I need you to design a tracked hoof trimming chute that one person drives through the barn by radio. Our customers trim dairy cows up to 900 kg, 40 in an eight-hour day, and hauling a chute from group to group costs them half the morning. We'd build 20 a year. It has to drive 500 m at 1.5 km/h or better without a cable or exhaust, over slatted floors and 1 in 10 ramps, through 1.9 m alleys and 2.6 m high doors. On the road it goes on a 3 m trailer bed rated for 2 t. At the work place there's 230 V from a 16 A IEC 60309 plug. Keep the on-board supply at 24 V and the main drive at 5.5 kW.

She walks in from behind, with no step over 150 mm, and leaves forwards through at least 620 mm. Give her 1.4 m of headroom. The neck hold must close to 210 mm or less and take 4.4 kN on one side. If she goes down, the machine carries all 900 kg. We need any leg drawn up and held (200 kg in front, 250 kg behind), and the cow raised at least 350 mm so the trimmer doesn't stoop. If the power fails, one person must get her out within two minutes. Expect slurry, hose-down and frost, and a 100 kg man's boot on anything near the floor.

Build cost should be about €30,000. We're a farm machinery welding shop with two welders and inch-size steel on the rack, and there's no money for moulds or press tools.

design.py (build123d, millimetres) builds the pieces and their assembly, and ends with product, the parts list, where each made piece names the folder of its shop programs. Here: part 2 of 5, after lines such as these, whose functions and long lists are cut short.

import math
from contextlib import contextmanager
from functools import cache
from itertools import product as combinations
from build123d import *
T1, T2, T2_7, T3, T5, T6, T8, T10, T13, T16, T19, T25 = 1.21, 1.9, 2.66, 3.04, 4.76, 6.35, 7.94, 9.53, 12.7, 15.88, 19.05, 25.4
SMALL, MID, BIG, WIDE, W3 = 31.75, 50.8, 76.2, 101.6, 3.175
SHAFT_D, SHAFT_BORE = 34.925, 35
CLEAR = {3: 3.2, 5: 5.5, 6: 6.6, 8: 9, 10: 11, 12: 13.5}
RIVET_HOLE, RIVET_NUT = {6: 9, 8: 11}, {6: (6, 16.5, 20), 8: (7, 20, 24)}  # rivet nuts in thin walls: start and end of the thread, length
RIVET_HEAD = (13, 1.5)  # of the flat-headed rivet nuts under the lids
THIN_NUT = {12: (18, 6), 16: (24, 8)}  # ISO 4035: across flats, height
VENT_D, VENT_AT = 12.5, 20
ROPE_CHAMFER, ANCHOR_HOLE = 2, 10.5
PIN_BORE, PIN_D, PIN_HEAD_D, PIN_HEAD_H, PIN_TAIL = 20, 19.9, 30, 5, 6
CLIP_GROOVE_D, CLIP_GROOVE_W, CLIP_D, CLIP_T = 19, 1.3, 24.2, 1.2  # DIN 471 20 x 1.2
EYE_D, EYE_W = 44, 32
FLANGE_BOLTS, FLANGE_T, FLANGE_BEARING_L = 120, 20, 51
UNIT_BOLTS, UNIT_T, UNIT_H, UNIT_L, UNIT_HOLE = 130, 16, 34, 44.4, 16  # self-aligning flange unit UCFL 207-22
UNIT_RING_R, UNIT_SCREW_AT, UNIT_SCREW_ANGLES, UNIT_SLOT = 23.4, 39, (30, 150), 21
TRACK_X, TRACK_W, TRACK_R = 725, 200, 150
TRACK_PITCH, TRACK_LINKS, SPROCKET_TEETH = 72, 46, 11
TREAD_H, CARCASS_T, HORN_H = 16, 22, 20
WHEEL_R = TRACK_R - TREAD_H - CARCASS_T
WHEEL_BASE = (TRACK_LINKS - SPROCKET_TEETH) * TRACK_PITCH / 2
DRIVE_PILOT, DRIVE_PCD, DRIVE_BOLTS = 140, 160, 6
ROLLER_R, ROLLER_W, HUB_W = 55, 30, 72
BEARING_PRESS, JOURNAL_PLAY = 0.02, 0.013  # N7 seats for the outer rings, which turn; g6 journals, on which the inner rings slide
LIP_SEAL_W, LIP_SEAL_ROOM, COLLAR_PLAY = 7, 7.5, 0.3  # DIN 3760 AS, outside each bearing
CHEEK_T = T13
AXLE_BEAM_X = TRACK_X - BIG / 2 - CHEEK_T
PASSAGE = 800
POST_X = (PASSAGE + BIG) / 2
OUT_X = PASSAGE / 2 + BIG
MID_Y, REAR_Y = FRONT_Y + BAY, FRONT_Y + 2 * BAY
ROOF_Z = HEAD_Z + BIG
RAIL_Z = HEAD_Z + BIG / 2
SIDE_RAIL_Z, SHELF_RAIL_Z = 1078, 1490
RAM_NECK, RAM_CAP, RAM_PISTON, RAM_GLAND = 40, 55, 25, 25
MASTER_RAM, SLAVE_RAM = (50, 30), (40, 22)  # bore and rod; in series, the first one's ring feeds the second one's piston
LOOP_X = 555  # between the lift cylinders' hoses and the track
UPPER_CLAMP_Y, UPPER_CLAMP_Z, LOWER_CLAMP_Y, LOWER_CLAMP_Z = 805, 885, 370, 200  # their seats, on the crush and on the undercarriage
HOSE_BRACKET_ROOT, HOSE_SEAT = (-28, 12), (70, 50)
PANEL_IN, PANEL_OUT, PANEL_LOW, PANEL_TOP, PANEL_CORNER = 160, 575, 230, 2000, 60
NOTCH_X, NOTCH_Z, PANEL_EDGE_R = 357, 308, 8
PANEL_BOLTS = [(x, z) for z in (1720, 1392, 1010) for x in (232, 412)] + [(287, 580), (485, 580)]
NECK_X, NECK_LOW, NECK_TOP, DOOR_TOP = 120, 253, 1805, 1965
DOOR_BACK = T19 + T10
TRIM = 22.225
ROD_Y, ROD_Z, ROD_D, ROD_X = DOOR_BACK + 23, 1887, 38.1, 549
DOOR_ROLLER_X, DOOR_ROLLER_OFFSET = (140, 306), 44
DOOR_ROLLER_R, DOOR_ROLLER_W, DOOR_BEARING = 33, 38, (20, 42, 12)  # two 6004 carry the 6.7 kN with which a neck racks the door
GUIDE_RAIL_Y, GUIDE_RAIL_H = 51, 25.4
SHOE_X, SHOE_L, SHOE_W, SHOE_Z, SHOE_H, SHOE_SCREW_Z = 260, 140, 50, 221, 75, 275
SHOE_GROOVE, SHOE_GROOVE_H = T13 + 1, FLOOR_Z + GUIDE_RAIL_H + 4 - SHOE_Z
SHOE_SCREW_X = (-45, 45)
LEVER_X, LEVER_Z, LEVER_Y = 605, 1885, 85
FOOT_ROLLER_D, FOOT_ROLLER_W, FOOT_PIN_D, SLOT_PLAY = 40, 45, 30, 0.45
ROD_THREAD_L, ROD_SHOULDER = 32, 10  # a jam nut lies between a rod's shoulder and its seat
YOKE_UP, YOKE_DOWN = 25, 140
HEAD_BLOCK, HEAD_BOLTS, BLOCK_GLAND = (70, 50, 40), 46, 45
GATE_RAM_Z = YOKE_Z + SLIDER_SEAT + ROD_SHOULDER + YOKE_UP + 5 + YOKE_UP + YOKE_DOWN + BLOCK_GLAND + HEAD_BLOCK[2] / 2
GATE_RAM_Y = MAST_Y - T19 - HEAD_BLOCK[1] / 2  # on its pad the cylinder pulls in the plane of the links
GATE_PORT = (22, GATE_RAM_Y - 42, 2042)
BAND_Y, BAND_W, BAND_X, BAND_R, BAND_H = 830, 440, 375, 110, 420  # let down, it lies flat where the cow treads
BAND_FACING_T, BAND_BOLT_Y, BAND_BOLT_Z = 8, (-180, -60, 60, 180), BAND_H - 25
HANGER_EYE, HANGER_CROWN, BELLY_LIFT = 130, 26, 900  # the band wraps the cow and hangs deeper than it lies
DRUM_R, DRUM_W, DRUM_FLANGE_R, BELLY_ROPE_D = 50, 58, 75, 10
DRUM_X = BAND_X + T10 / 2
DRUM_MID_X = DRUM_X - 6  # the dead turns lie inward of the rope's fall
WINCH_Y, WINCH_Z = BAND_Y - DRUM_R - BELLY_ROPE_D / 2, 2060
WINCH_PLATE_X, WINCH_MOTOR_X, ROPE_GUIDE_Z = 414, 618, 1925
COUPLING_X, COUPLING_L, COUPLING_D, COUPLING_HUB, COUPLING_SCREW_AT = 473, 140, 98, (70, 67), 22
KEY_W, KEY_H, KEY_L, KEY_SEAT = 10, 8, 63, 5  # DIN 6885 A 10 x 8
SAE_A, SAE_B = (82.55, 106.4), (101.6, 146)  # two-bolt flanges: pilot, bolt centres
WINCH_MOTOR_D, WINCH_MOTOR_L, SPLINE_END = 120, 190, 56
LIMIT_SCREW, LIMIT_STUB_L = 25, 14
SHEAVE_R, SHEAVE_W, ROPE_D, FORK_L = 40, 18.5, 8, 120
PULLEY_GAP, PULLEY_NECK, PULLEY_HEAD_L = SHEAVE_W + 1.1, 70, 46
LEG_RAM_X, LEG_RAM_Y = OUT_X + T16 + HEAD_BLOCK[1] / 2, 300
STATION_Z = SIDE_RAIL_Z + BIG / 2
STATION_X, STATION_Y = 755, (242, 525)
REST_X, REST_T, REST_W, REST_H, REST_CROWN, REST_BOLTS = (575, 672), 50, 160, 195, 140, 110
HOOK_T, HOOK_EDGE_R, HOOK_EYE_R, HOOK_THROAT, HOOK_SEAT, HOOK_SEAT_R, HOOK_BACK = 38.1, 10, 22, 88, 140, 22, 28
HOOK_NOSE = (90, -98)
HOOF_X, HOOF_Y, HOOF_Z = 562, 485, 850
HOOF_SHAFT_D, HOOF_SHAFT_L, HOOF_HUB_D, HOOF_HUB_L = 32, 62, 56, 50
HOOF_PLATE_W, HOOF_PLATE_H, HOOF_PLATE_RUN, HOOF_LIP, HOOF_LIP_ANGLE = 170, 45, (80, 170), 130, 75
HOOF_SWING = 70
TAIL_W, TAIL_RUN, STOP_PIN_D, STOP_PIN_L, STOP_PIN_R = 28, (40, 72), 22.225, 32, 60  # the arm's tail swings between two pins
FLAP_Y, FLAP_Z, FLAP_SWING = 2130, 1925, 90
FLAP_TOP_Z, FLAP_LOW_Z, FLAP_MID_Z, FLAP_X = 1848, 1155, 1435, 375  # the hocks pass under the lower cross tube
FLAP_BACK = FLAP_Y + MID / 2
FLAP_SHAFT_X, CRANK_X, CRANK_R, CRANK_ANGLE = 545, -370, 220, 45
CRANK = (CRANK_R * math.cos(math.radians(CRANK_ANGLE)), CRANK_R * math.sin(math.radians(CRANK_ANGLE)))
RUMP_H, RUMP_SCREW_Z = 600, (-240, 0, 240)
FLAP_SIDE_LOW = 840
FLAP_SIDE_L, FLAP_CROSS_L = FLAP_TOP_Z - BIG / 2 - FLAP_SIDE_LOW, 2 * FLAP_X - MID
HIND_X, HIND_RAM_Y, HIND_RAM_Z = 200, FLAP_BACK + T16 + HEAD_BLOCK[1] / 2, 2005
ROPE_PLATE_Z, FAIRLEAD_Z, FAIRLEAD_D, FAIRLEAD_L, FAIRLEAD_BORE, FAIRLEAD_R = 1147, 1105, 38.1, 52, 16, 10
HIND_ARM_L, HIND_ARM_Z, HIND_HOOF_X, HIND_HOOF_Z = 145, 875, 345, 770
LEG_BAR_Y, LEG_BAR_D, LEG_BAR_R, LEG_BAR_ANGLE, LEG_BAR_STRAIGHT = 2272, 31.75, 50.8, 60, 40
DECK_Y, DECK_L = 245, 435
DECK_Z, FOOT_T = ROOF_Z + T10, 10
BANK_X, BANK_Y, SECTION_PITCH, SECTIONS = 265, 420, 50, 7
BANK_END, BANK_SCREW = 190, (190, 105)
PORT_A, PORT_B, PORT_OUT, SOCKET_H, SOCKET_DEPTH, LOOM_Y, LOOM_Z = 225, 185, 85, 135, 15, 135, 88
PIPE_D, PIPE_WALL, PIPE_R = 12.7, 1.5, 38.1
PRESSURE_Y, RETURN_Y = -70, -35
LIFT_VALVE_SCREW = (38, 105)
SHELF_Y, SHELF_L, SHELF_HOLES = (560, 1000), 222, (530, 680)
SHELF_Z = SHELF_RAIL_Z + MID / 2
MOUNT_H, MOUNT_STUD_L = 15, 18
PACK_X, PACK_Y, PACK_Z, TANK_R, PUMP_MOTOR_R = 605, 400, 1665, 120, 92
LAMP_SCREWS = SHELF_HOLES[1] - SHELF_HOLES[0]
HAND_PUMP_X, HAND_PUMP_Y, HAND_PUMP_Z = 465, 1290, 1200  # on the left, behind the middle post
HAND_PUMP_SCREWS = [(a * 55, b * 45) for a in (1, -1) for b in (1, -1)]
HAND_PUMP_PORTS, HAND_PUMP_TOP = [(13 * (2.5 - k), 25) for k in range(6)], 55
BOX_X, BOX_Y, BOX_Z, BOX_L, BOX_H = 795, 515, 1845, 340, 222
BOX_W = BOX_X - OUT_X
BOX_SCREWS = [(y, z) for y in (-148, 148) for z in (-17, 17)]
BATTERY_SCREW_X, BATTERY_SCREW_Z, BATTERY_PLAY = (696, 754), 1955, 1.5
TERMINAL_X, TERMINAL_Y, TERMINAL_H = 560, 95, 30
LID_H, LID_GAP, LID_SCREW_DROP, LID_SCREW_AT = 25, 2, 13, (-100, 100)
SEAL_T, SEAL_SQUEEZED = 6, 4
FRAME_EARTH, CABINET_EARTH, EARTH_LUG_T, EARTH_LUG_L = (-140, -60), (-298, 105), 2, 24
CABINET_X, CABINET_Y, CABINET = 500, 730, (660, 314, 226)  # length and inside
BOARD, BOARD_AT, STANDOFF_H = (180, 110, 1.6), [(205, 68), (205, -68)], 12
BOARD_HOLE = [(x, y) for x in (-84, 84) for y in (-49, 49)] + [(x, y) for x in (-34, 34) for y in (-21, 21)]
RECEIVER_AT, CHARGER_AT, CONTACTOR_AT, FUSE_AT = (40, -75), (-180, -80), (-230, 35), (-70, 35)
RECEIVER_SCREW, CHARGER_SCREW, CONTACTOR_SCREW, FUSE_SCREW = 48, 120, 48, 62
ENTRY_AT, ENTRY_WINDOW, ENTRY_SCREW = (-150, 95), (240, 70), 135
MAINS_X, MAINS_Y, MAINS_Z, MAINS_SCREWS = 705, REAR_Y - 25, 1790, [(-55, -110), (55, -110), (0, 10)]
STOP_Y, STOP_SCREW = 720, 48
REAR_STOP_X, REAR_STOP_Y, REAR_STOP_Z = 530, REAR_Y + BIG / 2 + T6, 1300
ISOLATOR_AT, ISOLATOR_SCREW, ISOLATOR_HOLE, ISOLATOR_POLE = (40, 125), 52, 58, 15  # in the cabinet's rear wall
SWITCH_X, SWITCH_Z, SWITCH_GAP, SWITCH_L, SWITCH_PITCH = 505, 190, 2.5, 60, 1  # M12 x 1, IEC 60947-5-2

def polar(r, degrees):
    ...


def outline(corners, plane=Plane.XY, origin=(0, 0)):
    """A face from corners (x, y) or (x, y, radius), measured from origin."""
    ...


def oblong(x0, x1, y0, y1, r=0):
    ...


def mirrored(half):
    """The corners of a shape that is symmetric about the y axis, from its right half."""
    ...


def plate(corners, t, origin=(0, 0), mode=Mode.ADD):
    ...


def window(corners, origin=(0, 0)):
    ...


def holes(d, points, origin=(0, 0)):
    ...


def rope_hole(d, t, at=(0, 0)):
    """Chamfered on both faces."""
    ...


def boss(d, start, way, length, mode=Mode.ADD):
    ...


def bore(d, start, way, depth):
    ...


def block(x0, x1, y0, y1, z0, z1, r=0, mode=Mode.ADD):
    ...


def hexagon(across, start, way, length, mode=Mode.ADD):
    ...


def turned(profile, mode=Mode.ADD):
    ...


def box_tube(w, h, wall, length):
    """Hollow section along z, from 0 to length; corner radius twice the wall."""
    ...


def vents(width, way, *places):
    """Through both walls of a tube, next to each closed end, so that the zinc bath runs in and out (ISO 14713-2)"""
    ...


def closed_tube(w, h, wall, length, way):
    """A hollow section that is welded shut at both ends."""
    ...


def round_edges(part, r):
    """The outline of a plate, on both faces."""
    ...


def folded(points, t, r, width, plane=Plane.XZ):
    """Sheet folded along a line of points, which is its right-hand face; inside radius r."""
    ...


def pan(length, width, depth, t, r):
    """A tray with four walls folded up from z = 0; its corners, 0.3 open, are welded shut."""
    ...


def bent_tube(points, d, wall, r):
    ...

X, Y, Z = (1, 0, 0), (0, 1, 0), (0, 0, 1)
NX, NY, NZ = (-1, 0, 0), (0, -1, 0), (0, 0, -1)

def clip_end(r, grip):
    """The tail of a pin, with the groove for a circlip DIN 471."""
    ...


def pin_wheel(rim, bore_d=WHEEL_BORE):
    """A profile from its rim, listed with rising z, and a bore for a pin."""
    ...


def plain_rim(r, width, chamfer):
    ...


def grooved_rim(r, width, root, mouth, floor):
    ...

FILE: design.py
def make_edge_trim():
    with BuildPart() as trim:
        extrude(outline([(0, 0), (TRIM, 0), (TRIM, W3), (W3, W3), (W3, TRIM), (0, TRIM)]), amount=DOOR_TOP - PANEL_LOW - 10)
    return trim.part


PANEL_OUTLINE = [(PANEL_IN, PANEL_LOW), (NOTCH_X, PANEL_LOW), (NOTCH_X, NOTCH_Z, 8), (PANEL_OUT, NOTCH_Z), (PANEL_OUT, PANEL_TOP, PANEL_CORNER), (PANEL_IN, PANEL_TOP)]
PANEL_HOLE, PANEL_FIX_HOLE, RUMP_HOLE = 18.5, 13, 16  # round the sleeves: from the fixed row the plastic grows 3.3 in 25 K
PANEL_FIX_Z = PANEL_BOLTS[4][1]


def make_red_panel_right():
    origin = (PANEL_IN, PANEL_LOW)
    with BuildPart() as panel:
        plate(PANEL_OUTLINE, T19, origin)
        rim = panel.faces().sort_by(Axis.Z)[-1].edges()
        fillet([e for e in rim if e.center().X > 1 and e.center().Y > NOTCH_Z], PANEL_EDGE_R)
        holes(PANEL_HOLE, [(x, z) for x, z in PANEL_BOLTS if z != PANEL_FIX_Z], origin)
        holes(PANEL_FIX_HOLE, [(x, z) for x, z in PANEL_BOLTS if z == PANEL_FIX_Z], origin)
    return panel.part


def make_red_panel_left():
    with BuildPart() as panel:
        add(make_red_panel_right())
        mirror(about=Plane.YZ, mode=Mode.REPLACE)
    return panel.part


COVE_R, COVE_CENTRE = ROD_D / 2 + 0.25, DOOR_ROLLER_OFFSET + 0.05
COVE_APEX = COVE_CENTRE - COVE_R * math.sqrt(2)
FOOT_ROLLER = pin_wheel(plain_rim(FOOT_ROLLER_D / 2, FOOT_ROLLER_W, 1))


def door_roller_profile():
    seat, end = (DOOR_BEARING[1] - BEARING_PRESS) / 2, DOOR_ROLLER_W / 2
    half = [(DOOR_ROLLER_R, end), (seat + 0.5, end), (seat, end - 0.5), (seat, end - DOOR_BEARING[2]), (seat - 2.5, end - DOOR_BEARING[2])]
    return half + [(x, -z) for x, z in reversed(half)]


def make_door_roller():
    with BuildPart() as roller:
        turned(door_roller_profile())
        turned([(COVE_APEX + 20, -20), (COVE_APEX + 20, 20), (COVE_APEX, 0, COVE_R)], Mode.SUBTRACT)  # the cove hugs the rod
    return roller.part


def make_foot_roller():
    with BuildPart() as roller:
        turned(FOOT_ROLLER)
    return roller.part


STUD_COLLAR = ROD_Y - DOOR_BACK - DOOR_ROLLER_W / 2
STUD_GRIP, FOOT_PIN_GRIP = STUD_COLLAR + DOOR_ROLLER_W + 0.2, T13 + FOOT_ROLLER_W + 0.5
FOOT_ROLLER_Y = LEVER_Y - 0.2 - FOOT_ROLLER_W / 2


def stud_profile():
    r = (DOOR_BEARING[0] - JOURNAL_PLAY) / 2
    return [*clip_end(r, STUD_GRIP), (r, -STUD_COLLAR), (12.5, -STUD_COLLAR), (12.5, 1 - STUD_COLLAR), (16, 1 - STUD_COLLAR), (16, -0.5), (15.5, 0), (0, 0)]


def make_roller_stud():
    with BuildPart() as stud:
        turned(stud_profile())
        bore(12, (0, 0, 0), NZ, 22)
    return stud.part


def foot_pin_profile():
    """Thick where it stands in the lever."""
    r, seat, head = PIN_D / 2, FOOT_PIN_D / 2 - 0.025, FOOT_PIN_D / 2 + 4
    return [*clip_end(r, FOOT_PIN_GRIP), (r, -T13), (seat - 0.5, -T13), (seat, 0.5 - T13), (seat, 0), (head, 0), (head, PIN_HEAD_H - 1), (head - 1, PIN_HEAD_H), (0, PIN_HEAD_H)]


def make_foot_pin():
    with BuildPart() as pin:
        turned(foot_pin_profile())
    return pin.part


def make_door_shoe():
    with BuildPart() as shoe:
        block(-SHOE_L / 2, SHOE_L / 2, DOOR_BACK - GUIDE_RAIL_Y, DOOR_BACK + SHOE_W - GUIDE_RAIL_Y, 0, SHOE_H)
        block(-SHOE_L / 2, SHOE_L / 2, -SHOE_GROOVE / 2, SHOE_GROOVE / 2, 0, SHOE_GROOVE_H, mode=Mode.SUBTRACT)
        for x in SHOE_SCREW_X:
            bore(CLEAR[8], (x, -40, SHOE_SCREW_Z - SHOE_Z), Y, 80)
    return shoe.part


# ======== Belly support ========
def make_winch_plate():
    foot, slot, half = ROOF_Z - WINCH_Z, UNIT_SLOT, UNIT_BOLTS / 2 + 20
    with BuildPart() as stand:
        plate(mirrored([(0, -slot), (slot, -slot, slot), (slot, 30, 5), (half, 30, 15), (half, foot)])[1:], T13)
        holes(12, [(s * UNIT_BOLTS / 2, 0) for s in (1, -1)])
    return stand.part


WINCH_SHAFT_X = (-(WINCH_PLATE_X + T13 + UNIT_L + 1), COUPLING_X + COUPLING_HUB[1])
WINCH_SHAFT_L = WINCH_SHAFT_X[1] - WINCH_SHAFT_X[0]
KEY_AT = WINCH_SHAFT_L - 2 - KEY_L / 2


def make_winch_shaft():
    """Two keys share the torque; the limit switch is driven from the other end."""
    with BuildPart() as shaft:
        boss(SHAFT_D, (0, 0, 0), Z, WINCH_SHAFT_L)
        for s in (1, -1):
            with BuildSketch(Plane.YZ.offset(s * (SHAFT_D / 2 - KEY_SEAT))):
                with Locations((0, KEY_AT)):
                    SlotOverall(KEY_L, KEY_W, rotation=90)
            extrude(amount=s * KEY_H, mode=Mode.SUBTRACT)
        bore(10, (0, 0, 0), Z, LIMIT_STUB_L + 4)
    return shaft.part


DRUM_CHEEK, DRUM_ROPE_AT, DRUM_ROPE_HOLE, DRUM_TOOL_HOLE = 6, 61, 12.5, 18


def drum_profile():
    half, end, inner, hub = DRUM_W / 2, DRUM_W / 2 + DRUM_CHEEK, SHAFT_BORE / 2 + 0.1, WINCH_PLATE_X - DRUM_MID_X - 3
    return [(inner, -end), (DRUM_FLANGE_R, -end), (DRUM_FLANGE_R, -half), (DRUM_R, -half), (DRUM_R, half), (DRUM_FLANGE_R, half), (DRUM_FLANGE_R, end), (30, end), (30, hub), (inner, hub)]


def make_winch_drum():
    with BuildPart() as drum:
        turned(drum_profile())
        rope_hole(DRUM_ROPE_HOLE, DRUM_CHEEK, (DRUM_ROPE_AT, 0, -(DRUM_W + DRUM_CHEEK) / 2))  # the rope's knot lies behind it, and two dead turns take the load off it
        bore(DRUM_TOOL_HOLE, (DRUM_ROPE_AT, 0, DRUM_W / 2), Z, DRUM_CHEEK)  # the countersink passes here
    return drum.part


def keyway(bore_d, width, depth, low, high):
    block(0, bore_d / 2 + depth, -width / 2, width / 2, low, high, mode=Mode.SUBTRACT)


def sleeve_profile(d, bore_d, length):
    r, inner = d / 2, bore_d / 2
    return [(inner + 1, 0), (r - 1, 0), (r, 1), (r, length - 1), (r - 1, length), (inner + 1, length), (inner, length - 1), (inner, 1)]


def make_rope_guide():
    root = PASSAGE / 2 - DRUM_X
    with BuildPart() as guide:
        plate([(root, -35), (root, 35), (-24, 24, 20), (-24, -24, 20)], T10)
        rope_hole(18, T10)
    return guide.part


def make_winch_arm():
    with BuildPart() as arm:
        closed_tube(WIDE, MID, T5, WINCH_MOTOR_X - OUT_X, X)
        bore(10.5, (0, 0, 50), NY, MID)  # drain
    return arm.part


def motor_seat(flange):
    """For a two-bolt flange that stands upright."""
    pilot, bolts = flange
    holes(pilot + 0.45, [(0, 0)])
    holes(12, [(0, s * bolts / 2) for s in (1, -1)])


def make_winch_motor_plate():
    with BuildPart() as seat:
        plate(mirrored([(62, RAIL_Z - WINCH_Z - 35, 10), (74, -20, 50), (74, 45, 50), (28, 94, 20)]), T13)
        motor_seat(SAE_B)
    return seat.part


def band(offset, t, height, width):
    x, z = BAND_X - offset, offset
    folded([(-x, height), (-x, z), (x, z), (x, height)], t, BAND_R - offset - t, width)


def make_belly_band():
    with BuildPart() as core:
        band(0, T1, BAND_H, BAND_W)
        for y in BAND_BOLT_Y:
            bore(CLEAR[8], (-BAND_X, y, BAND_BOLT_Z), X, 2 * BAND_X)
    return core.part


def make_band_facing():
    """It overhangs the steel's edges, and ends under the clamp bars."""
    with BuildPart() as facing:
        band(T1, BAND_FACING_T, BAND_BOLT_Z - 22, BAND_W + 20)
    return facing.part


def make_band_hanger():
    with BuildPart() as hanger:
        plate(mirrored([(BAND_W / 2, -25, 10), (BAND_W / 2, 25, 15), (0, HANGER_EYE + 36, 55)]), T10, (0, HANGER_EYE - 8))
        rope_hole(24, T10)
        holes(8, [(y, 8 - HANGER_EYE) for y in BAND_BOLT_Y])
    return hanger.part


def make_band_clamp():
    with BuildPart() as clamp:
        plate(oblong(5 - BAND_W / 2, BAND_W / 2 - 5, -20, 20, 10), T5)
        holes(CLEAR[8], [(y, 0) for y in BAND_BOLT_Y])
    return clamp.part


# ======== Leg lifts and hoof supports ========
def make_ram_pad():
    with BuildPart() as pad:
        plate(oblong(-42, 42, -22, 22, 5), T16)
        holes(12, [(s * HEAD_BOLTS / 2, 0) for s in (1, -1)])
    return pad.part


SHEAVE_MOUTH = 14
SHEAVE = pin_wheel(grooved_rim(SHEAVE_R + 6, SHEAVE_W, SHEAVE_R - ROPE_D / 2, SHEAVE_MOUTH, 6))


def make_sheave():
    with BuildPart() as sheave:
        turned(SHEAVE)
    return sheave.part


def make_pulley_cheek():
    r = SHEAVE_R + 10
    with BuildPart() as cheek:
        plate(mirrored([(r, -r, r - 1), (r, 25, 40), (20, PULLEY_NECK)]), T6)
        holes(PIN_BORE, [(0, 0)])
    return cheek.part


def make_pulley_head():
    with BuildPart() as head:
        block(-MID / 2, MID / 2, -PULLEY_HEAD_L / 2, PULLEY_HEAD_L / 2, 0, T25)
        holes(16, [(0, 0)])
    return head.part


def hook_outline():
    """The mouth is as wide as the throat, the seat is a V that centres a thin leg, and the blunt nose balances the back, so that it hangs plumb."""
    eye, half, (front, top) = HOOK_EYE_R, HOOK_THROAT / 2, HOOK_NOSE
    apex, back, low = -HOOK_SEAT - HOOK_SEAT_R * (math.sqrt(2) - 1), -half - HOOK_BACK, -HOOK_SEAT - HOOK_BACK
    return [(eye, eye, eye - 1), (-14, eye, 20), (back, -40, 40), (back, -118, 40), (-26, low, 35), (front, low, 42), (front, top, 20), (top - apex, top, 25),
            (0, apex, HOOK_SEAT_R), (-half, apex + half, 22), (-half, -52, 22), (eye, -14, 15)]


def make_leg_hook():
    with BuildPart() as hook:
        plate(hook_outline(), HOOK_T)
        round_edges(hook, HOOK_EDGE_R)
        rope_hole(12, HOOK_T)
    return hook.part


REST_Y = LEG_RAM_Y + SHEAVE_R
REST_SCREWS = [(x, REST_Y + s * REST_BOLTS / 2) for x in REST_X for s in (1, -1)]


def make_station_plate():
    origin = (LEG_RAM_X, REST_Y)
    with BuildPart() as station:
        plate([(OUT_X - 35, STATION_Y[0], 5), (STATION_X - 45, STATION_Y[0], 25), (STATION_X - 45, STATION_Y[1], 25), (OUT_X - 35, STATION_Y[1], 5)], T10, origin)
        rope_hole(24, T10)
        rope_hole(ANCHOR_HOLE, T10, (0, -2 * SHEAVE_R))
        holes(CLEAR[10], REST_SCREWS, origin)
    return station.part


TRAY_X, TRAY_W = 545, 190


def make_tool_tray():
    half = TRAY_W / 2
    with BuildPart() as tray:
        folded([(-half, 16), (-half, 0), (half, 0), (half, 16)], T2, 2.5, STATION_X - TRAY_X, Plane.YZ)
        holes(CLEAR[10], REST_SCREWS, ((STATION_X + TRAY_X) / 2, REST_Y))
    return tray.part


REST_OUTLINE = mirrored([(REST_W / 2, 0, 3), (REST_W / 2, -REST_H, 14), (52, -REST_H, 12), (42, -REST_CROWN, 38)])


def make_leg_rest():
    with BuildPart() as rest:
        plate(REST_OUTLINE, REST_T)
        for s in (1, -1):
            bore(10, (s * REST_BOLTS / 2, 0, 0), NY, 30)
    return rest.part


def make_station_gusset():
    origin = (HOOF_X, HOOF_Z)
    with BuildPart() as gusset:
        plate([(OUT_X, STATION_Z), (OUT_X, SIDE_RAIL_Z - 45, 5), (HOOF_X - 58, 930, 50), (HOOF_X - 58, HOOF_Z - 78, 35), (HOOF_X + 58, HOOF_Z - 78, 50), (HOOF_X + 58, 925, 30), (700, 950, 30), (700, STATION_Z)], T13, origin)
        motor_seat(SAE_A)
    return gusset.part


def make_stop_pin():
    with BuildPart() as pin:
        boss(STOP_PIN_D, (0, 0, 0), Z, STOP_PIN_L)
    return pin.part


def make_hoof_hub():
    with BuildPart() as hub:
        turned(sleeve_profile(HOOF_HUB_D, HOOF_SHAFT_D, HOOF_HUB_L))
        keyway(HOOF_SHAFT_D, KEY_W + 0.05, 3.3, 0, HOOF_HUB_L)  # DIN 6885
    return hub.part


def make_end_washer():
    with BuildPart() as washer:
        Cylinder(HOOF_SHAFT_D / 2 + 6, T5)
        holes(CLEAR[8], [(0, 0)])
    return washer.part


def make_hoof_arm():
    tip, top, (root, end) = HOOF_PLATE_RUN[1] + 12, HOOF_PLATE_H + 12, TAIL_RUN
    tail = [(*tuple(Vector(run, side * TAIL_W / 2).rotate(Axis.Z, 180 + HOOF_SWING / 2))[:2], 4) for run, side in ((root, -1), (end, -1), (end, 1), (root, 1))]
    with BuildPart() as arm:
        plate([*tail, (0, -44, 30), (tip, 15, 12), (tip, top, 12), (60, top, 40), (-38, 30, 30)], T13)
        holes(HOOF_HUB_D + 0.3, [(0, 0)])
    return arm.part


def make_hoof_plate():
    (start, end), (run, drop) = HOOF_PLATE_RUN, polar(HOOF_LIP, -HOOF_LIP_ANGLE)
    with BuildPart() as support:
        folded([(start, HOOF_PLATE_H - T8), (end, HOOF_PLATE_H - T8), (end + run, HOOF_PLATE_H - T8 + drop)], T8, 12, HOOF_PLATE_W)
    return support.part


# ======== Rear flap ========
def make_flap_bearing_plate():
    """It lies on the top rail and on the rear post, and is welded to both."""
    root, post, slot, half = REAR_Y - 80 - FLAP_Y, REAR_Y - FLAP_Y, UNIT_SLOT, UNIT_BOLTS / 2 + 23
    with BuildPart() as seat:
        plate([(root, -22, 5), (post, -half, 25), (32, -half, 20), (32, -slot, 5), (-slot, -slot, slot), (-slot, slot, slot), (32, slot, 5), (32, half, 20), (post, half, 25), (root, 22, 5)], T13)
        holes(12, [(0, s * UNIT_BOLTS / 2) for s in (1, -1)])
    return seat.part


FLAP_TOP_X = OUT_X - 5  # the set screws of its bearings centre the flap between their plates


def make_flap_top():
    with BuildPart() as top:
        box_tube(MID, BIG, T5, 2 * FLAP_TOP_X)
    return top.part


def make_flap_side():
    with BuildPart() as side:
        box_tube(MID, MID, T5, FLAP_SIDE_L)
        for z in RUMP_SCREW_Z:
            bore(RIVET_HOLE[8], (MID / 2, 0, FLAP_MID_Z + z - FLAP_SIDE_LOW), NX, T5)
        vents(MID, Y, FLAP_SIDE_L - VENT_AT)
    return side.part


def make_flap_bottom():
    with BuildPart() as bottom:
        closed_tube(MID, MID, T5, FLAP_CROSS_L, Y)
    return bottom.part


def make_flap_rib():
    with BuildPart() as rib:
        closed_tube(SMALL, SMALL, W3, FLAP_CROSS_L, Y)
    return rib.part


def make_flap_shaft():
    with BuildPart() as shaft:
        boss(SHAFT_D, (0, 0, 0), Z, 2 * FLAP_SHAFT_X)
    return shaft.part


FLAP_SEAT = FLAP_TOP_Z + BIG / 2 - FLAP_Z


def make_flap_lug():
    with BuildPart() as ear:
        plate(mirrored([(20, FLAP_SEAT), (34, -12, 20), (34, 34, 33)]), T13)
        holes(SHAFT_BORE + 0.3, [(0, 0)])
    return ear.part


def make_flap_crank():
    cy, cz = CRANK
    with BuildPart() as crank:
        plate([(-20, FLAP_SEAT), (MID / 2, FLAP_SEAT), (MID / 2, FLAP_SEAT - 55), (45, FLAP_SEAT - 55, 8), (cy + 34, cz + 2, 26), (cy - 2, cz + 36, 26), (-36, 22, 35)], T10)
        holes(SHAFT_BORE + 0.3, [(0, 0)])
        holes(PIN_BORE, [CRANK])
    return crank.part


def make_hind_ram_post():
    with BuildPart() as post:
        plate(oblong(-42, 42, FLAP_TOP_Z - 26 - HIND_RAM_Z, 22, 5), T16)
        holes(12, [(s * HEAD_BOLTS / 2, 0) for s in (1, -1)])
    return post.part


def make_rope_plate():
    """The rope's end is knotted under the hole at the origin; the other hole takes the fairlead."""
    root, apart = FLAP_BACK - HIND_RAM_Y, 2 * SHEAVE_R
    with BuildPart() as seat:
        plate([(-30, root), (apart + 36, root), (apart + 36, 34, 30), (-30, 22, 20)], T13)
        rope_hole(ANCHOR_HOLE, T13)
        holes(FAIRLEAD_D + 0.4, [(apart, 0)])
    return seat.part


def make_fairlead():
    """It takes the side pull of a leg, which the cylinder's rod could not."""
    inner, outer = FAIRLEAD_BORE / 2, FAIRLEAD_D / 2
    with BuildPart() as fairlead:
        turned([(inner, 0, FAIRLEAD_R), (outer, 0), (outer, FAIRLEAD_L), (inner, FAIRLEAD_L, FAIRLEAD_R)])
    return fairlead.part


def make_hind_arm():
    with BuildPart() as arm:
        closed_tube(MID, MID, T5, HIND_ARM_L, Y)
    return arm.part


def make_hind_motor_plate():
    origin = (HIND_HOOF_X, HIND_HOOF_Z)
    with BuildPart() as seat:
        plate([(HIND_HOOF_X - 58, HIND_HOOF_Z - 78, 50), (FLAP_X + 33, HIND_HOOF_Z - 78, 35), (FLAP_X + 33, HIND_ARM_Z + 33, 10), (FLAP_X - 40, HIND_ARM_Z + 33, 10), (HIND_HOOF_X - 58, HIND_HOOF_Z + 55, 40)], T13, origin)
        motor_seat(SAE_A)
    return seat.part


def leg_bar_points():
    """Corners of the M: an arch over each hind leg and a dip between them."""
    slope, end = math.tan(math.radians(LEG_BAR_ANGLE)), FLAP_X - MID / 2
    knee = end - LEG_BAR_STRAIGHT - LEG_BAR_R * math.tan(math.radians(LEG_BAR_ANGLE / 2))
    peak = (knee - HIND_X) * slope
    half = [(end, 0, 0), (knee, 0, 0), (HIND_X, 0, peak)]
    return half + [(0, 0, peak - HIND_X * slope)] + [(-x, y, z) for x, y, z in reversed(half)]


def make_leg_bar():
    with BuildPart() as bar:
        bent_tube(leg_bar_points(), LEG_BAR_D, None, LEG_BAR_R)
    return bar.part


RUMP_OUTLINE = oblong(-FLAP_X - 25, FLAP_X + 25, -RUMP_H / 2, RUMP_H / 2, 40)


def make_rump_pad():
    with BuildPart() as pad:
        plate(RUMP_OUTLINE, T19)
        holes(RUMP_HOLE, [(s * FLAP_X, z) for s in (1, -1) for z in RUMP_SCREW_Z])
    return pad.part


# ======== Roof, supply and electrics ========
BANK_SCREWS = [(side * BANK_X + a * BANK_SCREW[0], BANK_Y + b * BANK_SCREW[1]) for side in (1, -1) for a in (1, -1) for b in (1, -1)]
LIFT_VALVE_SCREWS = [(a * LIFT_VALVE_SCREW[0], BANK_Y + a * LIFT_VALVE_SCREW[1]) for a in (1, -1)]


def make_valve_deck():
    origin = (0, BANK_Y)
    with BuildPart() as deck:
        plate(oblong(8 - OUT_X, OUT_X - 8, DECK_Y, DECK_Y + DECK_L, 10), T10, origin)
        holes(8, BANK_SCREWS + LIFT_VALVE_SCREWS, origin)
    return deck.part


def make_shelf_arm():
    with BuildPart() as arm:
        box_tube(MID, MID, T5, SHELF_L)
        for x in SHELF_HOLES:
            bore(RIVET_HOLE[8], (0, -MID / 2, x - OUT_X), Y, MID)
        vents(MID, X, VENT_AT)
    return arm.part


def make_pump_bracket():
    with BuildPart() as bracket:
        root = MID_Y + BIG / 2 - HAND_PUMP_Y
        plate([(root, -62), (72, -62, 10), (72, 62, 10), (root, 62)], T10)
        holes(8, HAND_PUMP_SCREWS)
    return bracket.part


def make_hose_bracket():
    """It hangs from the side rail and carries the upper clamp of the track hoses' loop"""
    root, (low, high) = OUT_X - LOOP_X, (SIDE_RAIL_Z + z - UPPER_CLAMP_Z for z in HOSE_BRACKET_ROOT)
    x, z = HOSE_SEAT[0] / 2, HOSE_SEAT[1] / 2
    with BuildPart() as bracket:
        plate([(root, high), (root, low), (-x, low, 20), (-x, -z, 8), (x, -z, 8), (x, z, 40), (0, high, 30)], T10)
        holes(8, [(0, 0)])
    return bracket.part


def make_hose_tab():
    """It stands in from the inner cheek and carries the lower clamp of the track hoses' loop"""
    root, x, y = AXLE_BEAM_X - LOOP_X, HOSE_SEAT[0] / 2, HOSE_SEAT[1] / 2
    with BuildPart() as tab:
        plate([(root, y), (-x, y, 8), (-x, -y, 8), (root, -y)], T13)
        holes(8, [(0, 0)])
    return tab.part


def arch_points(run, height):
    """A pipe that stands in two upright fittings, run apart."""
    return [(0, 0, 0), (0, 0, height), (run, 0, height), (run, 0, 0)]


LIFT_SOCKET_X = 25
CROSS_PIPE = arch_points(2 * BANK_X, 155)
RETURN_PIPE = arch_points(2 * BANK_X, 125)
LIFT_PIPE = arch_points(BANK_X + BANK_END - LIFT_SOCKET_X, 125)
GATE_PIPE = [(0, 0, 0), (0, 0, 52), (BANK_X - GATE_PORT[0], 0, 128), (BANK_X - GATE_PORT[0], BANK_Y - 20 - GATE_PORT[1], 128), (BANK_X - GATE_PORT[0], BANK_Y - 20 - GATE_PORT[1], DECK_Z + SOCKET_H - GATE_PORT[2])]

def make_pressure_pipe():
    with BuildPart() as pipe:
        bent_tube(CROSS_PIPE, PIPE_D, PIPE_WALL, PIPE_R)
    return pipe.part


def make_return_pipe():
    with BuildPart() as pipe:
        bent_tube(RETURN_PIPE, PIPE_D, PIPE_WALL, PIPE_R)
    return pipe.part


def make_lift_pipe():
    with BuildPart() as pipe:
        bent_tube(LIFT_PIPE, PIPE_D, PIPE_WALL, PIPE_R)
    return pipe.part


def make_gate_pipe_right():
    with BuildPart() as pipe:
        bent_tube(GATE_PIPE, PIPE_D, PIPE_WALL, PIPE_R)
    return pipe.part


def make_gate_pipe_left():
    with BuildPart() as pipe:
        add(make_gate_pipe_right())
        mirror(about=Plane.YZ, mode=Mode.REPLACE)
    return pipe.part


BOX_MID_X = OUT_X + BOX_W / 2


def make_battery_box():
    with BuildPart() as box:
        pan(BOX_W, BOX_L, BOX_H, T3, 3.5)
        for y, z in BOX_SCREWS:
            bore(CLEAR[8], (-BOX_W / 2, y, RAIL_Z + z - BOX_Z), X, T3)
        for x in BATTERY_SCREW_X:
            bore(CLEAR[8], (x - BOX_MID_X, -BOX_L / 2, BATTERY_SCREW_Z - BOX_Z), Y, BOX_L)
        for y in LID_SCREW_AT:
            bore(RIVET_HOLE[6], (BOX_W / 2, y, BOX_H - LID_SCREW_DROP), NX, T3)
        holes(10, [(BOX_W / 2 - 21, y) for y in LID_SCREW_AT])  # drains
    return box.part


def lid(length, width):
    """A lid that lies on a box of that length and width."""
    pan(length + 2 * (T2 + LID_GAP), width + 2 * (T2 + LID_GAP), LID_H + T2, T2, 2)


def make_battery_lid():
    with BuildPart() as cover:
        lid(BOX_W, BOX_L)
        holes(35, [(TERMINAL_X - BOX_MID_X, s * TERMINAL_Y) for s in (1, -1)])
        for y in LID_SCREW_AT:
            bore(CLEAR[6], (0, y, LID_SEAT + LID_SCREW_DROP), X, BOX_W)
    return cover.part


LID_SEAT, CABINET_LID_SEAT = T2, T2 + SEAL_SQUEEZED
CABINET_PARTS = [(RECEIVER_AT, RECEIVER_SCREW), (CHARGER_AT, CHARGER_SCREW), (CONTACTOR_AT, CONTACTOR_SCREW), (FUSE_AT, FUSE_SCREW)]
STANDOFFS = [(x + a, y + b) for x, y in BOARD_AT for a, b in BOARD_HOLE]


def make_cabinet():
    length, height, depth = CABINET
    with BuildPart() as cabinet:
        pan(length, height, depth, T2_7, 3)
        holes(RIVET_HOLE[6], [CABINET_EARTH, *[(x + s * reach, y) for (x, y), reach in CABINET_PARTS for s in (1, -1)]])
        holes(4.2, STANDOFFS)
        for y in SHELF_Y:
            for x in SHELF_HOLES:
                bore(CLEAR[8], (CABINET_Y - y, -height / 2, x - CABINET_X), Y, T2_7)
        for y in LID_SCREW_AT:
            bore(RIVET_HOLE[6], (-length / 2, y, depth - LID_SCREW_DROP), X, length)
        for y, size in ((-ISOLATOR_SCREW, RIVET_HOLE[6]), (0, ISOLATOR_HOLE), (ISOLATOR_SCREW, RIVET_HOLE[6])):
            bore(size, (-length / 2, ISOLATOR_AT[0] + y, ISOLATOR_AT[1]), X, T2_7)
        with BuildSketch(Plane.XZ.offset(-height / 2)):
            with Locations(ENTRY_AT):
                RectangleRounded(*ENTRY_WINDOW, 8)
                with GridLocations(2 * ENTRY_SCREW, 0, 2, 1):
                    Circle(RIVET_HOLE[6] / 2)
        extrude(amount=T2_7, mode=Mode.SUBTRACT)
    return cabinet.part


def make_cabinet_lid():
    with BuildPart() as cover:
        lid(*CABINET[:2])
        for y in LID_SCREW_AT:
            bore(CLEAR[6], (-CABINET[0], y, CABINET_LID_SEAT + LID_SCREW_DROP), X, 2 * CABINET[0])
    return cover.part


def make_cabinet_seal():
    x, y = CABINET[0] / 2 + LID_GAP - 0.5, CABINET[1] / 2 + LID_GAP - 0.5
    with BuildPart() as seal:
        plate(oblong(-x, x, -y, y, 3), SEAL_T)
        window(oblong(12 - x, x - 12, 12 - y, y - 12, 3))
    return seal.part


def make_valve_board():
    with BuildPart() as board:
        block(-BOARD[0] / 2, BOARD[0] / 2, -BOARD[1] / 2, BOARD[1] / 2, 0, BOARD[2])
        holes(CLEAR[3], BOARD_HOLE)
    return board.part


def make_mains_bracket():
    root = OUT_X - MAINS_X
    with BuildPart() as bracket:
        plate([(root, -140), (80, -140, 15), (80, 35, 15), (root, 35)], T6)
        holes(CLEAR[8], MAINS_SCREWS)
        holes(6, [FRAME_EARTH])
    return bracket.part


def make_switch_tab():
    with BuildPart() as tab:
        plate([(OUT_X - SWITCH_X, -18), (18, -18, 17), (18, 18, 17), (OUT_X - SWITCH_X, 18)], T6)
        holes(12.5, [(0, 0)])
    return tab.part


def make_stop_bracket():
    with BuildPart() as bracket:
        plate(oblong(POST_X - 18 - REAR_STOP_X, 38, -STOP_SCREW - 14, STOP_SCREW + 14, 8), T6)
        holes(6, [(0, s * STOP_SCREW) for s in (1, -1)])
    return bracket.part


# ======== Bought parts ========
def shank(d, length):
    return [(0, -length), (d / 2 - 0.06 * d, -length), (d / 2, 0.06 * d - length), (d / 2, 0)]


KEY_SIZE = {3: 2.5, 6: 5, 8: 6, 10: 8, 12: 10}
SPANNER = {8: 13, 10: 16, 12: 18}


def make_cap_screw(d, length):
    head = {3: 5.5, 6: 10, **SPANNER}[d] / 2
    with BuildPart() as screw:
        turned([*shank(d, length), (head, 0), (head, 0.9 * d), (head - 0.1 * d, d), (0, d)])
        hexagon(KEY_SIZE[d], (0, 0, d), NZ, 0.55 * d, Mode.SUBTRACT)
    return screw.part


def make_button_screw(d, length):
    with BuildPart() as screw:
        turned([*shank(d, length), (0.875 * d, 0), (0.875 * d, 0.08 * d), (0.78 * d, 0.22 * d), (0.4 * d, 0.55 * d), (0, 0.55 * d)])
        hexagon(0.6 * d, (0, 0, 0.55 * d), NZ, 0.35 * d, Mode.SUBTRACT)
    return screw.part


def make_countersunk_screw(d, length):
    with BuildPart() as screw:
        turned([*shank(d, length)[:3], (d / 2, -0.62 * d), (1.12 * d, 0), (0, 0)])
        hexagon(0.6 * d, (0, 0, 0), NZ, 0.44 * d, Mode.SUBTRACT)
    return screw.part


def make_hex_bolt(d, length):
    with BuildPart() as bolt:
        turned([*shank(d, length), (0, 0)])
        hexagon(SPANNER[d], (0, 0, 0), Z, {8: 5.3, 10: 6.4, 12: 7.5}[d])
    return bolt.part


def make_set_screw(d, length):
    with BuildPart() as screw:
        turned([*shank(d, length), (0, 0)])
        hexagon(d / 2, (0, 0, 0), NZ, d / 2, Mode.SUBTRACT)
    return screw.part


def make_lock_nut(d):
    height = {8: 6.8, 12: 10.8}[d]
    with BuildPart() as nut:
        hexagon(SPANNER[d], (0, 0, 0), Z, height)
        boss(0.94 * SPANNER[d], (0, 0, height), Z, 0.3 * d)
        holes(d, [(0, 0)])
    return nut.part


def make_thin_nut(d):
    across, height = THIN_NUT[d]
    with BuildPart() as nut:
        hexagon(across, (0, 0, 0), Z, height)
        holes(d, [(0, 0)])
    return nut.part


def make_ring(inner, outer, width):
    with BuildPart() as ring:
        boss(outer, (0, 0, 0), Z, width)
        holes(inner, [(0, 0)])
    return ring.part


def make_rivet_nut(d):
    """Closed end; the thin head and the bulge that forms behind the wall are left off"""
    start, end, length = RIVET_NUT[d]
    with BuildPart() as nut:
        turned([(0, -length), (RIVET_HOLE[d] / 2, -length, 1), (RIVET_HOLE[d] / 2, 0), (d / 2 + 0.3, 0), (d / 2 + 0.3, -start), (d / 2, -start), (d / 2, -end), (0, -end)])
    return nut.part


def make_lid_rivet_nut():
    """The lid's skirt is screwed against its flat head."""
    with BuildPart() as nut:
        add(make_rivet_nut(6))
        add(make_ring(CLEAR[6], *RIVET_HEAD))
    return nut.part


def make_earth_lug():
    with BuildPart() as terminal:
        plate([(-7, -7, 6.5), (8, -7, 4), (EARTH_LUG_L, -3), (EARTH_LUG_L, 3), (8, 7, 4), (-7, 7, 6.5)], EARTH_LUG_T)
        holes(CLEAR[6], [(0, 0)])
    return terminal.part


def make_bearing_ring(bearing, outer):
    split_d = bearing[0] + 8.6
    return make_ring(split_d + 0.1, bearing[1], bearing[2]) if outer else make_ring(bearing[0], split_d, bearing[2])


def make_lip_seal(bearing):
    """Its closed side faces the slurry; the lips are drawn into the journal that they press on."""
    lip, outer, w = bearing[0] / 2 - 0.2, bearing[1] / 2, LIP_SEAL_W
    with BuildPart() as seal:
        turned([(outer, 0), (outer, w), (lip + 1.5, w), (lip, w - 1), (lip + 1.5, w - 2.5), (lip, 2), (lip + 1.5, 0.5), (lip + 3.5, 0.5), (lip + 3.5, w - 2), (outer - 2, w - 2), (outer - 2, 0)])
    return seal.part


def make_circlip():
    with BuildPart() as clip:
        boss(CLIP_D, (0, 0, 0), Z, CLIP_T)
        holes(CLIP_GROOVE_D, [(0, 0)])
        window(oblong(0, CLIP_D, -1, 1))
    return clip.part


def make_key():
    with BuildPart() as key:
        with BuildSketch():
            SlotOverall(KEY_L - 0.1, KEY_W)
        extrude(amount=KEY_H)
    return key.part


def make_flange_bearing():
    reach = FLANGE_BOLTS / 2
    with BuildPart() as bearing:
        plate([(reach + 38, 0, 16), (0, 46, 36), (-reach - 38, 0, 16), (0, -46, 36)], 2 * FLANGE_T)
        split(bisect_by=Plane.XY)
        boss(65, (0, 0, 0), Z, FLANGE_BEARING_L)
        boss(8, (0, 30, 36), Y, 14)  # grease nipple
        holes(SHAFT_BORE, [(0, 0)])
        holes(CLEAR[12], [(-reach, 0), (reach, 0)])
    return bearing.part


def unit_insert(gap):
    """The outside of a flange unit's insert; its balls and its spherical seat are not drawn"""
    r = UNIT_RING_R + gap
    return [(r, 1.5), (r, 10.5 - gap), (r + 7, 10.5 - gap), (r + 7, 27.5 + gap), (r, 27.5 + gap), (r, UNIT_L)]


def make_unit_housing():
    reach = UNIT_BOLTS / 2
    with BuildPart() as housing:
        plate([(reach + 36, 0, 16), (0, 52, 45), (-reach - 36, 0, 16), (0, -52, 45)], 2 * UNIT_T)
        split(bisect_by=Plane.XY)
        turned([(0, 0), (44, 0), (44, UNIT_H, 6), (0, UNIT_H)])
        boss(8, (0, 40, 23), Y, 14)  # grease nipple
        turned([(0, 0), (UNIT_RING_R + 3, 0), *unit_insert(0.05), (0, UNIT_L)], Mode.SUBTRACT)
        holes(UNIT_HOLE, [(-reach, 0), (reach, 0)])
    return housing.part


def make_unit_ring():
    inner = SHAFT_D / 2 + 0.01
    with BuildPart() as ring:
        turned([(inner, 1.5), *unit_insert(0), (inner, UNIT_L)])
        for angle in UNIT_SCREW_ANGLES:
            bore(8, (0, 0, UNIT_SCREW_AT), (*polar(1, angle), 0), UNIT_RING_R + 1)
    return ring.part


def track_station(run):
    """The place on the track at that run along its pitch line, from the sprocket's nose; y points outward."""
    turn = SPROCKET_TEETH * TRACK_PITCH / 360
    for length, start, angle, straight in ((90 * turn, 0, 180, 0), (WHEEL_BASE, 0, 270, 1), (180 * turn, WHEEL_BASE, 270, 0), (WHEEL_BASE, WHEEL_BASE, 90, -1), (math.inf, 0, 90, 0)):
        if run <= length:
            return Location((start + straight * run, 0, 0), (0, 0, angle + (0 if straight else run / turn) - 90))
        run -= length


def make_rubber_track():
    carcass, edge = WHEEL_R + CARCASS_T, TRACK_W / 2
    loop = lambda r: oblong(-r, WHEEL_BASE + r, -r, r, r)
    lugs, horns, pockets = [], [], []
    for s in (1, -1):
        lugs.append(extrude(outline([(-38, -s * 12), (-2, -s * 12), (36, -s * edge), (-4, -s * edge)], Plane.XZ.offset(10 - carcass)), amount=TREAD_H + 10, dir=Y))
        horns.append(extrude(outline([(-17, WHEEL_R + 5), (-9, WHEEL_R - HORN_H), (9, WHEEL_R - HORN_H), (17, WHEEL_R + 5)], Plane.XY.offset(s * (ROLLER_W / 2 + 1.5))), amount=14, dir=(0, 0, s)))
    pocket = Pos(0, WHEEL_R + CARCASS_T / 2, 0) * Box(38, CARCASS_T + 12, T16 + 3)
    with BuildPart() as track:
        plate(loop(carcass), TRACK_W)
        add([track_station((k + j / 2) * TRACK_PITCH) * lug for k in range(TRACK_LINKS) for j, lug in enumerate(lugs)])
        plate(loop(TRACK_R), TRACK_W + 2, mode=Mode.INTERSECT)
        plate(loop(WHEEL_R), TRACK_W + 2, mode=Mode.SUBTRACT)
        add([track_station((k + 0.5) * TRACK_PITCH) * horn for k in range(TRACK_LINKS) for horn in horns])
        add([track_station(k * TRACK_PITCH) * pocket for k in range(TRACK_LINKS)], mode=Mode.SUBTRACT)
    return track.part


DRIVE_BOLT_AT = [polar(DRIVE_PCD / 2, 360 * k / DRIVE_BOLTS) for k in range(DRIVE_BOLTS)]
SPROCKET_SEAT = (BIG - T16) / 2


def make_travel_motor_case():
    with BuildPart() as case:
        turned([(0, -115), (54, -115), (62, -107), (62, -CHEEK_T), (DRIVE_PILOT / 2, -CHEEK_T), (DRIVE_PILOT / 2, 0), (90, 0), (90, 13), (40, 13), (40, 90), (0, 90)])
        holes(10, DRIVE_BOLT_AT)
    return case.part


def make_travel_motor_drum():
    with BuildPart() as drum:
        turned([(40.05, 15), (90, 15), (90, SPROCKET_SEAT), (DRIVE_PILOT / 2, SPROCKET_SEAT), (DRIVE_PILOT / 2, 47), (67, 48), (67, 102), (61, 108), (0, 108), (0, 90.2), (40.05, 90.2)])
        holes(10, DRIVE_BOLT_AT)
    return drum.part


def eye():
    boss(EYE_D, (0, -EYE_W / 2, 0), Y, EYE_W)


def make_eye_barrel(size, stroke):
    """A cylinder's barrel below its eye, with the check valve block on its side."""
    r, room = size[0] / 2 + 5, stroke + RAM_PISTON
    end = RAM_CAP + room + RAM_GLAND
    with BuildPart() as barrel:
        eye()
        block(-18, 18, -EYE_W / 2, EYE_W / 2, -RAM_NECK - 2, 0)
        turned([(0, -end), (r - 2, -end), (r, 2 - end), (r, -RAM_NECK - 3), (r - 3, -RAM_NECK), (0, -RAM_NECK)])
        block(-28, 28, r - 14, r + 30, 115 - end, 175 - end, 3)
        boss(10, (0, r + 3, 170 - end), Z, end - 170 - RAM_CAP)
        hexagon(19, (0, r + 19, 175 - end), Z, 25)  # relief cartridge
        bore(size[0], (0, 0, -RAM_CAP), NZ, room)
        bore(size[1] + 0.1, (0, 0, -end), Z, RAM_GLAND)
        bore(PIN_BORE, (0, -EYE_W / 2, 0), Y, EYE_W)
    return barrel.part


def piston(size, top, height):
    boss(size[1], (0, 0, 0), Z, top)
    boss(size[0] - 0.1, (0, 0, top), NZ, height)


def make_eye_rod(size, top):
    with BuildPart() as rod:
        eye()
        piston(size, top, RAM_PISTON)
        bore(PIN_BORE, (0, -EYE_W / 2, 0), Y, EYE_W)
    return rod.part


def block_barrel(stroke):
    """A cylinder 40/22 that hangs from a head block with two bolt holes."""
    (w, d, h), end = HEAD_BLOCK, HEAD_BLOCK[2] / 2 + stroke + BLOCK_GLAND
    block(-w / 2, w / 2, -d / 2, d / 2, -h / 2, h / 2, 3)
    boss(d - 1, (0, 0, 0), NZ, end)
    bore(SLAVE_RAM[0], (0, 0, -h / 2), NZ, stroke + RAM_PISTON)
    bore(SLAVE_RAM[1] + 0.1, (0, 0, -end), Z, BLOCK_GLAND - RAM_PISTON)
    for s in (1, -1):
        bore(CLEAR[12], (s * HEAD_BOLTS / 2, -d / 2, 0), Y, d)


def make_leg_barrel(stroke):
    with BuildPart() as barrel:
        block_barrel(stroke)
        for s in (1, -1):
            hexagon(17, (s * 12, 0, HEAD_BLOCK[2] / 2), Z, 15)
    return barrel.part


def make_threaded_rod(top):
    with BuildPart() as rod:
        piston(SLAVE_RAM, top, RAM_PISTON)
        boss(16, (0, 0, 0), NZ, ROD_THREAD_L)
    return rod.part


def pipe_socket(x, y, z):
    """A 24 degree cutting ring fitting; the pipe's end stands at z."""
    hexagon(22, (x, y, z - 15), Z, 15 + SOCKET_DEPTH)
    bore(PIPE_D, (x, y, z), Z, SOCKET_DEPTH)


def make_gate_barrel():
    x, y, z = GATE_PORT[0], GATE_PORT[1] - GATE_RAM_Y, GATE_PORT[2] - GATE_RAM_Z
    with BuildPart() as barrel:
        block_barrel(YOKE_UP + YOKE_DOWN)
        block(-x, x, y - 8, -21, z - 15, z - 3)
        for s in (1, -1):
            pipe_socket(s * x, y, z)
    return barrel.part


def make_orbital_case(body_d, length, shaft_d, flange, port_h):
    """Shaft along +z from the face of a two-bolt flange, whose screws stand clear of the body; the brake is at the far end, and the ports lie on +x."""
    pilot, reach = flange[0] / 2, flange[1] / 2
    with BuildPart() as case:
        extrude(outline([(0, reach + 26, 12), (-pilot - 17, 0, pilot), (0, -reach - 26, 12), (pilot + 17, 0, pilot)], Plane.XY.offset(-14)), amount=14)
        boss(2 * pilot, (0, 0, 0), Z, 6)
        turned([(0, -length), (body_d / 2 - 5, -length), (body_d / 2, 5 - length), (body_d / 2, -70), (pilot - 2, -60), (pilot - 2, -14), (0, -14)])
        block(0, body_d / 2 + port_h, -30, 30, 15 - length, 65 - length, 4)
        bore(shaft_d + 0.1, (0, 0, 6), NZ, 46)
        for s in (1, -1):
            bore(CLEAR[12], (0, s * reach, 0), NZ, 14)
    return case.part


HOOF_HUB_AT = HOOF_SHAFT_L - HOOF_HUB_L


def make_hoof_motor_shaft():
    r, end = HOOF_SHAFT_D / 2, HOOF_SHAFT_L - 0.5
    with BuildPart() as shaft:
        turned([(0, -39.8), (r, -39.8), (r, 6.2), (r + 6, 6.2), (r + 6, HOOF_HUB_AT), (r - 0.01, HOOF_HUB_AT), (r - 0.01, end - 1), (r - 1, end), (0, end)])
        block(0, r + 3, -KEY_W / 2, KEY_W / 2, HOOF_HUB_AT + 2, end - 2)  # its key, DIN 6885 10 x 8
        bore(8, (0, 0, end), NZ, 20)
    return shaft.part


WINCH_MOTOR_FACE = WINCH_MOTOR_X + T13


def spline(low, high, play=0, mode=Mode.ADD):
    """SAE 14 teeth 12/24; its flanks are drawn straight"""
    teeth = [polar(r + play, 360 / 14 * (k + at)) for k in range(14) for r, at in ((13.5, -0.3), (15.85, -0.17), (15.85, 0.17), (13.5, 0.3))]
    extrude(outline(teeth, Plane.XY.offset(low)), amount=high - low, mode=mode)


def make_winch_motor_shaft():
    r, collar = SHAFT_BORE / 2 - 0.01, WINCH_MOTOR_FACE - COUPLING_X - COUPLING_L - 0.3
    with BuildPart() as shaft:
        turned([(0, -39.8), (r, -39.8), (r, 6.2), (24, 6.2), (24, collar), (0, collar)])
        spline(collar, SPLINE_END)
    return shaft.part


def make_gear_coupling():
    """Two crowned hubs in a toothed sleeve let the motor stand out of line with the shaft; drawn as one"""
    (hub_d, hub_l), sleeve = COUPLING_HUB, COUPLING_D / 2
    with BuildPart() as coupling:
        turned([(0, 0), (hub_d / 2, 0), (hub_d / 2, 40), (sleeve, 40, 3), (sleeve, COUPLING_L - 22, 3), (hub_d / 2, COUPLING_L - 22), (hub_d / 2, COUPLING_L), (0, COUPLING_L)])
        bore(SHAFT_D + 0.025, (0, 0, 0), Z, hub_l + 1)
        block(-SHAFT_D / 2 - 3.3, SHAFT_D / 2 + 3.3, -KEY_W / 2 - 0.025, KEY_W / 2 + 0.025, 0, hub_l + 1, mode=Mode.SUBTRACT)  # DIN 6885
        spline(hub_l + 1, COUPLING_L, 0.1, Mode.SUBTRACT)
        bore(8, (0, 0, COUPLING_SCREW_AT), X, hub_d)
    return coupling.part


LIMIT_SEAT = -WINCH_SHAFT_X[0] - OUT_X


def make_limit_switch_case():
    """On the winch's axis, z outward from the top rail's face."""
    foot = RAIL_Z - WINCH_Z
    with BuildPart() as case:
        block(-LIMIT_SCREW - 12, LIMIT_SCREW + 12, foot - 14, -26, 0, EAR_T, 5)
        block(-30, 30, -35, -26, 0, 12)
        block(-35, 35, -35, 30, 10, 80, 8)
        bore(12.1, (0, 0, 10), Z, 30)
        holes(CLEAR[8], [(s * LIMIT_SCREW, foot) for s in (1, -1)])
    return case.part


def make_limit_switch_spindle():
    with BuildPart() as spindle:
        boss(10, (0, 0, LIMIT_SEAT), NZ, LIMIT_STUB_L)
        hexagon(16, (0, 0, LIMIT_SEAT), Z, 6)
        boss(12, (0, 0, LIMIT_SEAT), Z, 38)
    return spindle.part


SECTION_X = [(k - SECTIONS // 2) * SECTION_PITCH for k in range(SECTIONS)]


def valve_section(elbows):
    with BuildPart() as section:
        block(-23, 23, -48, 48, 10, 100, 3)
        boss(42, (0, -118, 50), Y, 236)  # solenoids
        for s in (1, -1):
            block(-14, 14, s * 85 - 14, s * 85 + 14, 60, 100, 3)  # their plugs
        for y, z in elbows:
            hexagon(22, (0, y, 100), Z, 26)
            hexagon(27, (0, y, 130), Z, 42)  # flow regulator
            boss(16, (0, y, 151), (0, y, 0), 26)  # its knob
            boss(13, (0, y, 100), Z, z - 100)
            block(-9, 9, y - 9, y + 9, z - 9, z + 9)
            boss(16, (0, y, z), Y, PORT_OUT - y)
    return section.part


def make_valve_bank():
    hosed, piped = valve_section(((-20, PORT_A), (20, PORT_B))), valve_section(())
    with BuildPart() as bank:
        block(-BANK_END, BANK_END, -40, 40, 15, 95)
        for s in (1, -1):
            x = s * BANK_END
            block(x - 15, x + 15, -120, 120, 0, FOOT_T, 3)
            block(x - 15, x + 15, -88, 88, FOOT_T, SOCKET_H - 15, 3)
            boss(12, (-BANK_END, s * 85, LOOM_Z), X, 2 * BANK_END)  # the loom to the plugs
            for y in (PRESSURE_Y, RETURN_Y):
                pipe_socket(x, s * y, SOCKET_H)
        holes(CLEAR[8], [(a * BANK_SCREW[0], b * BANK_SCREW[1]) for a in (1, -1) for b in (1, -1)])
        boss(24, (0, LOOM_Y, LOOM_Z), NY, 40)  # keyed M23 plug, 19 poles
        for s in (1, -1):
            hexagon(24, (s * BANK_END, 0, SOCKET_H - 15), Z, 45)  # bypass compensator and shuttle valves
        boss(13, (0, -20, 90), Z, SOCKET_H - 100)
        pipe_socket(0, -20, SOCKET_H)
        add([Pos(x, 0, 0) * (hosed if x else piped) for x in SECTION_X])
    return bank.part


LIFT_OUTLET_X, LIFT_OUTLET_Z = (12, 36), 75


def make_lift_valve():
    with BuildPart() as valve:
        block(-50, 50, -120, 120, 0, FOOT_T, 3)
        block(-50, 50, -50, 90, FOOT_T, SOCKET_H - 15, 4)
        boss(42, (0, -118, 60), Y, 70)
        for y in (-25, 15):
            hexagon(24, (25, y, SOCKET_H - 15), Z, 40)  # relief and flow regulator
        for y in (PRESSURE_Y, RETURN_Y):
            pipe_socket(-LIFT_SOCKET_X, -y, SOCKET_H)
        for x in LIFT_OUTLET_X:
            for s in (1, -1):
                hexagon(17, (s * x, 90, LIFT_OUTLET_Z), Y, 6)
        holes(CLEAR[8], [(x, y - BANK_Y) for x, y in LIFT_VALVE_SCREWS])
    return valve.part


def make_accumulator():
    with BuildPart() as accumulator:
        block(-92, 92, -25, 25, 0, 12, 8)
        block(-25, 25, -25, 25, 12, 50, 4)
        turned([(0, 50), (18, 50), (18, 60), (60, 60, 41), (60, 190, 46), (12, 190), (12, 208), (0, 208)])
        holes(CLEAR[8], [(s * LAMP_SCREWS / 2, 0) for s in (1, -1)])
    return accumulator.part


def make_hand_pump():
    """y is up."""
    with BuildPart() as pump:
        block(-65, 65, -55, 55, 0, FOOT_T, 6)
        block(-44, 44, -45, 45, FOOT_T, 75, 4)
        for x, z in HAND_PUMP_PORTS:
            boss(11, (x, 45, z), Y, HAND_PUMP_TOP - 45)
        boss(36, (44, 0, 48), X, 18)  # selector
        boss(45, (0, -45, 48), NY, 60)  # plunger
        block(-12, 12, -105, -80, 48, 104, 3)
        boss(20, (0, -95, 92), Y, 420)  # lever
        boss(28, (0, 215, 92), Y, 110)
        holes(CLEAR[8], HAND_PUMP_SCREWS)
    return pump.part


PACK_FOOT_Z, TANK_L, PACK_L, STARTER_H = SHELF_Z + MOUNT_H - PACK_Z, 360, 860, 36


def pack_foot(y):
    block(-92, 92, y - 20, y + 20, PACK_FOOT_Z, PACK_FOOT_Z + 6, 5)
    block(-45, 45, y - 5, y + 5, PACK_FOOT_Z + 6, -70)
    for x in SHELF_HOLES:
        bore(CLEAR[8], (x - PACK_X, y, PACK_FOOT_Z), Z, 6)


def make_oil_tank():
    with BuildPart() as tank:
        revolve(outline([(0, 6), (25, 6), (30, 0), (TANK_R, 0, 28), (TANK_R, TANK_L - 16), (TANK_R + 6, TANK_L - 16), (TANK_R + 6, TANK_L), (0, TANK_L)]), Axis.Y)
        boss(42, (45, TANK_L - 45, 90), Z, 55)  # filler and breather
        boss(30, (TANK_R - 10, 200, 10), X, 16)  # sight glass
        pack_foot(SHELF_Y[0] - PACK_Y)
    return tank.part
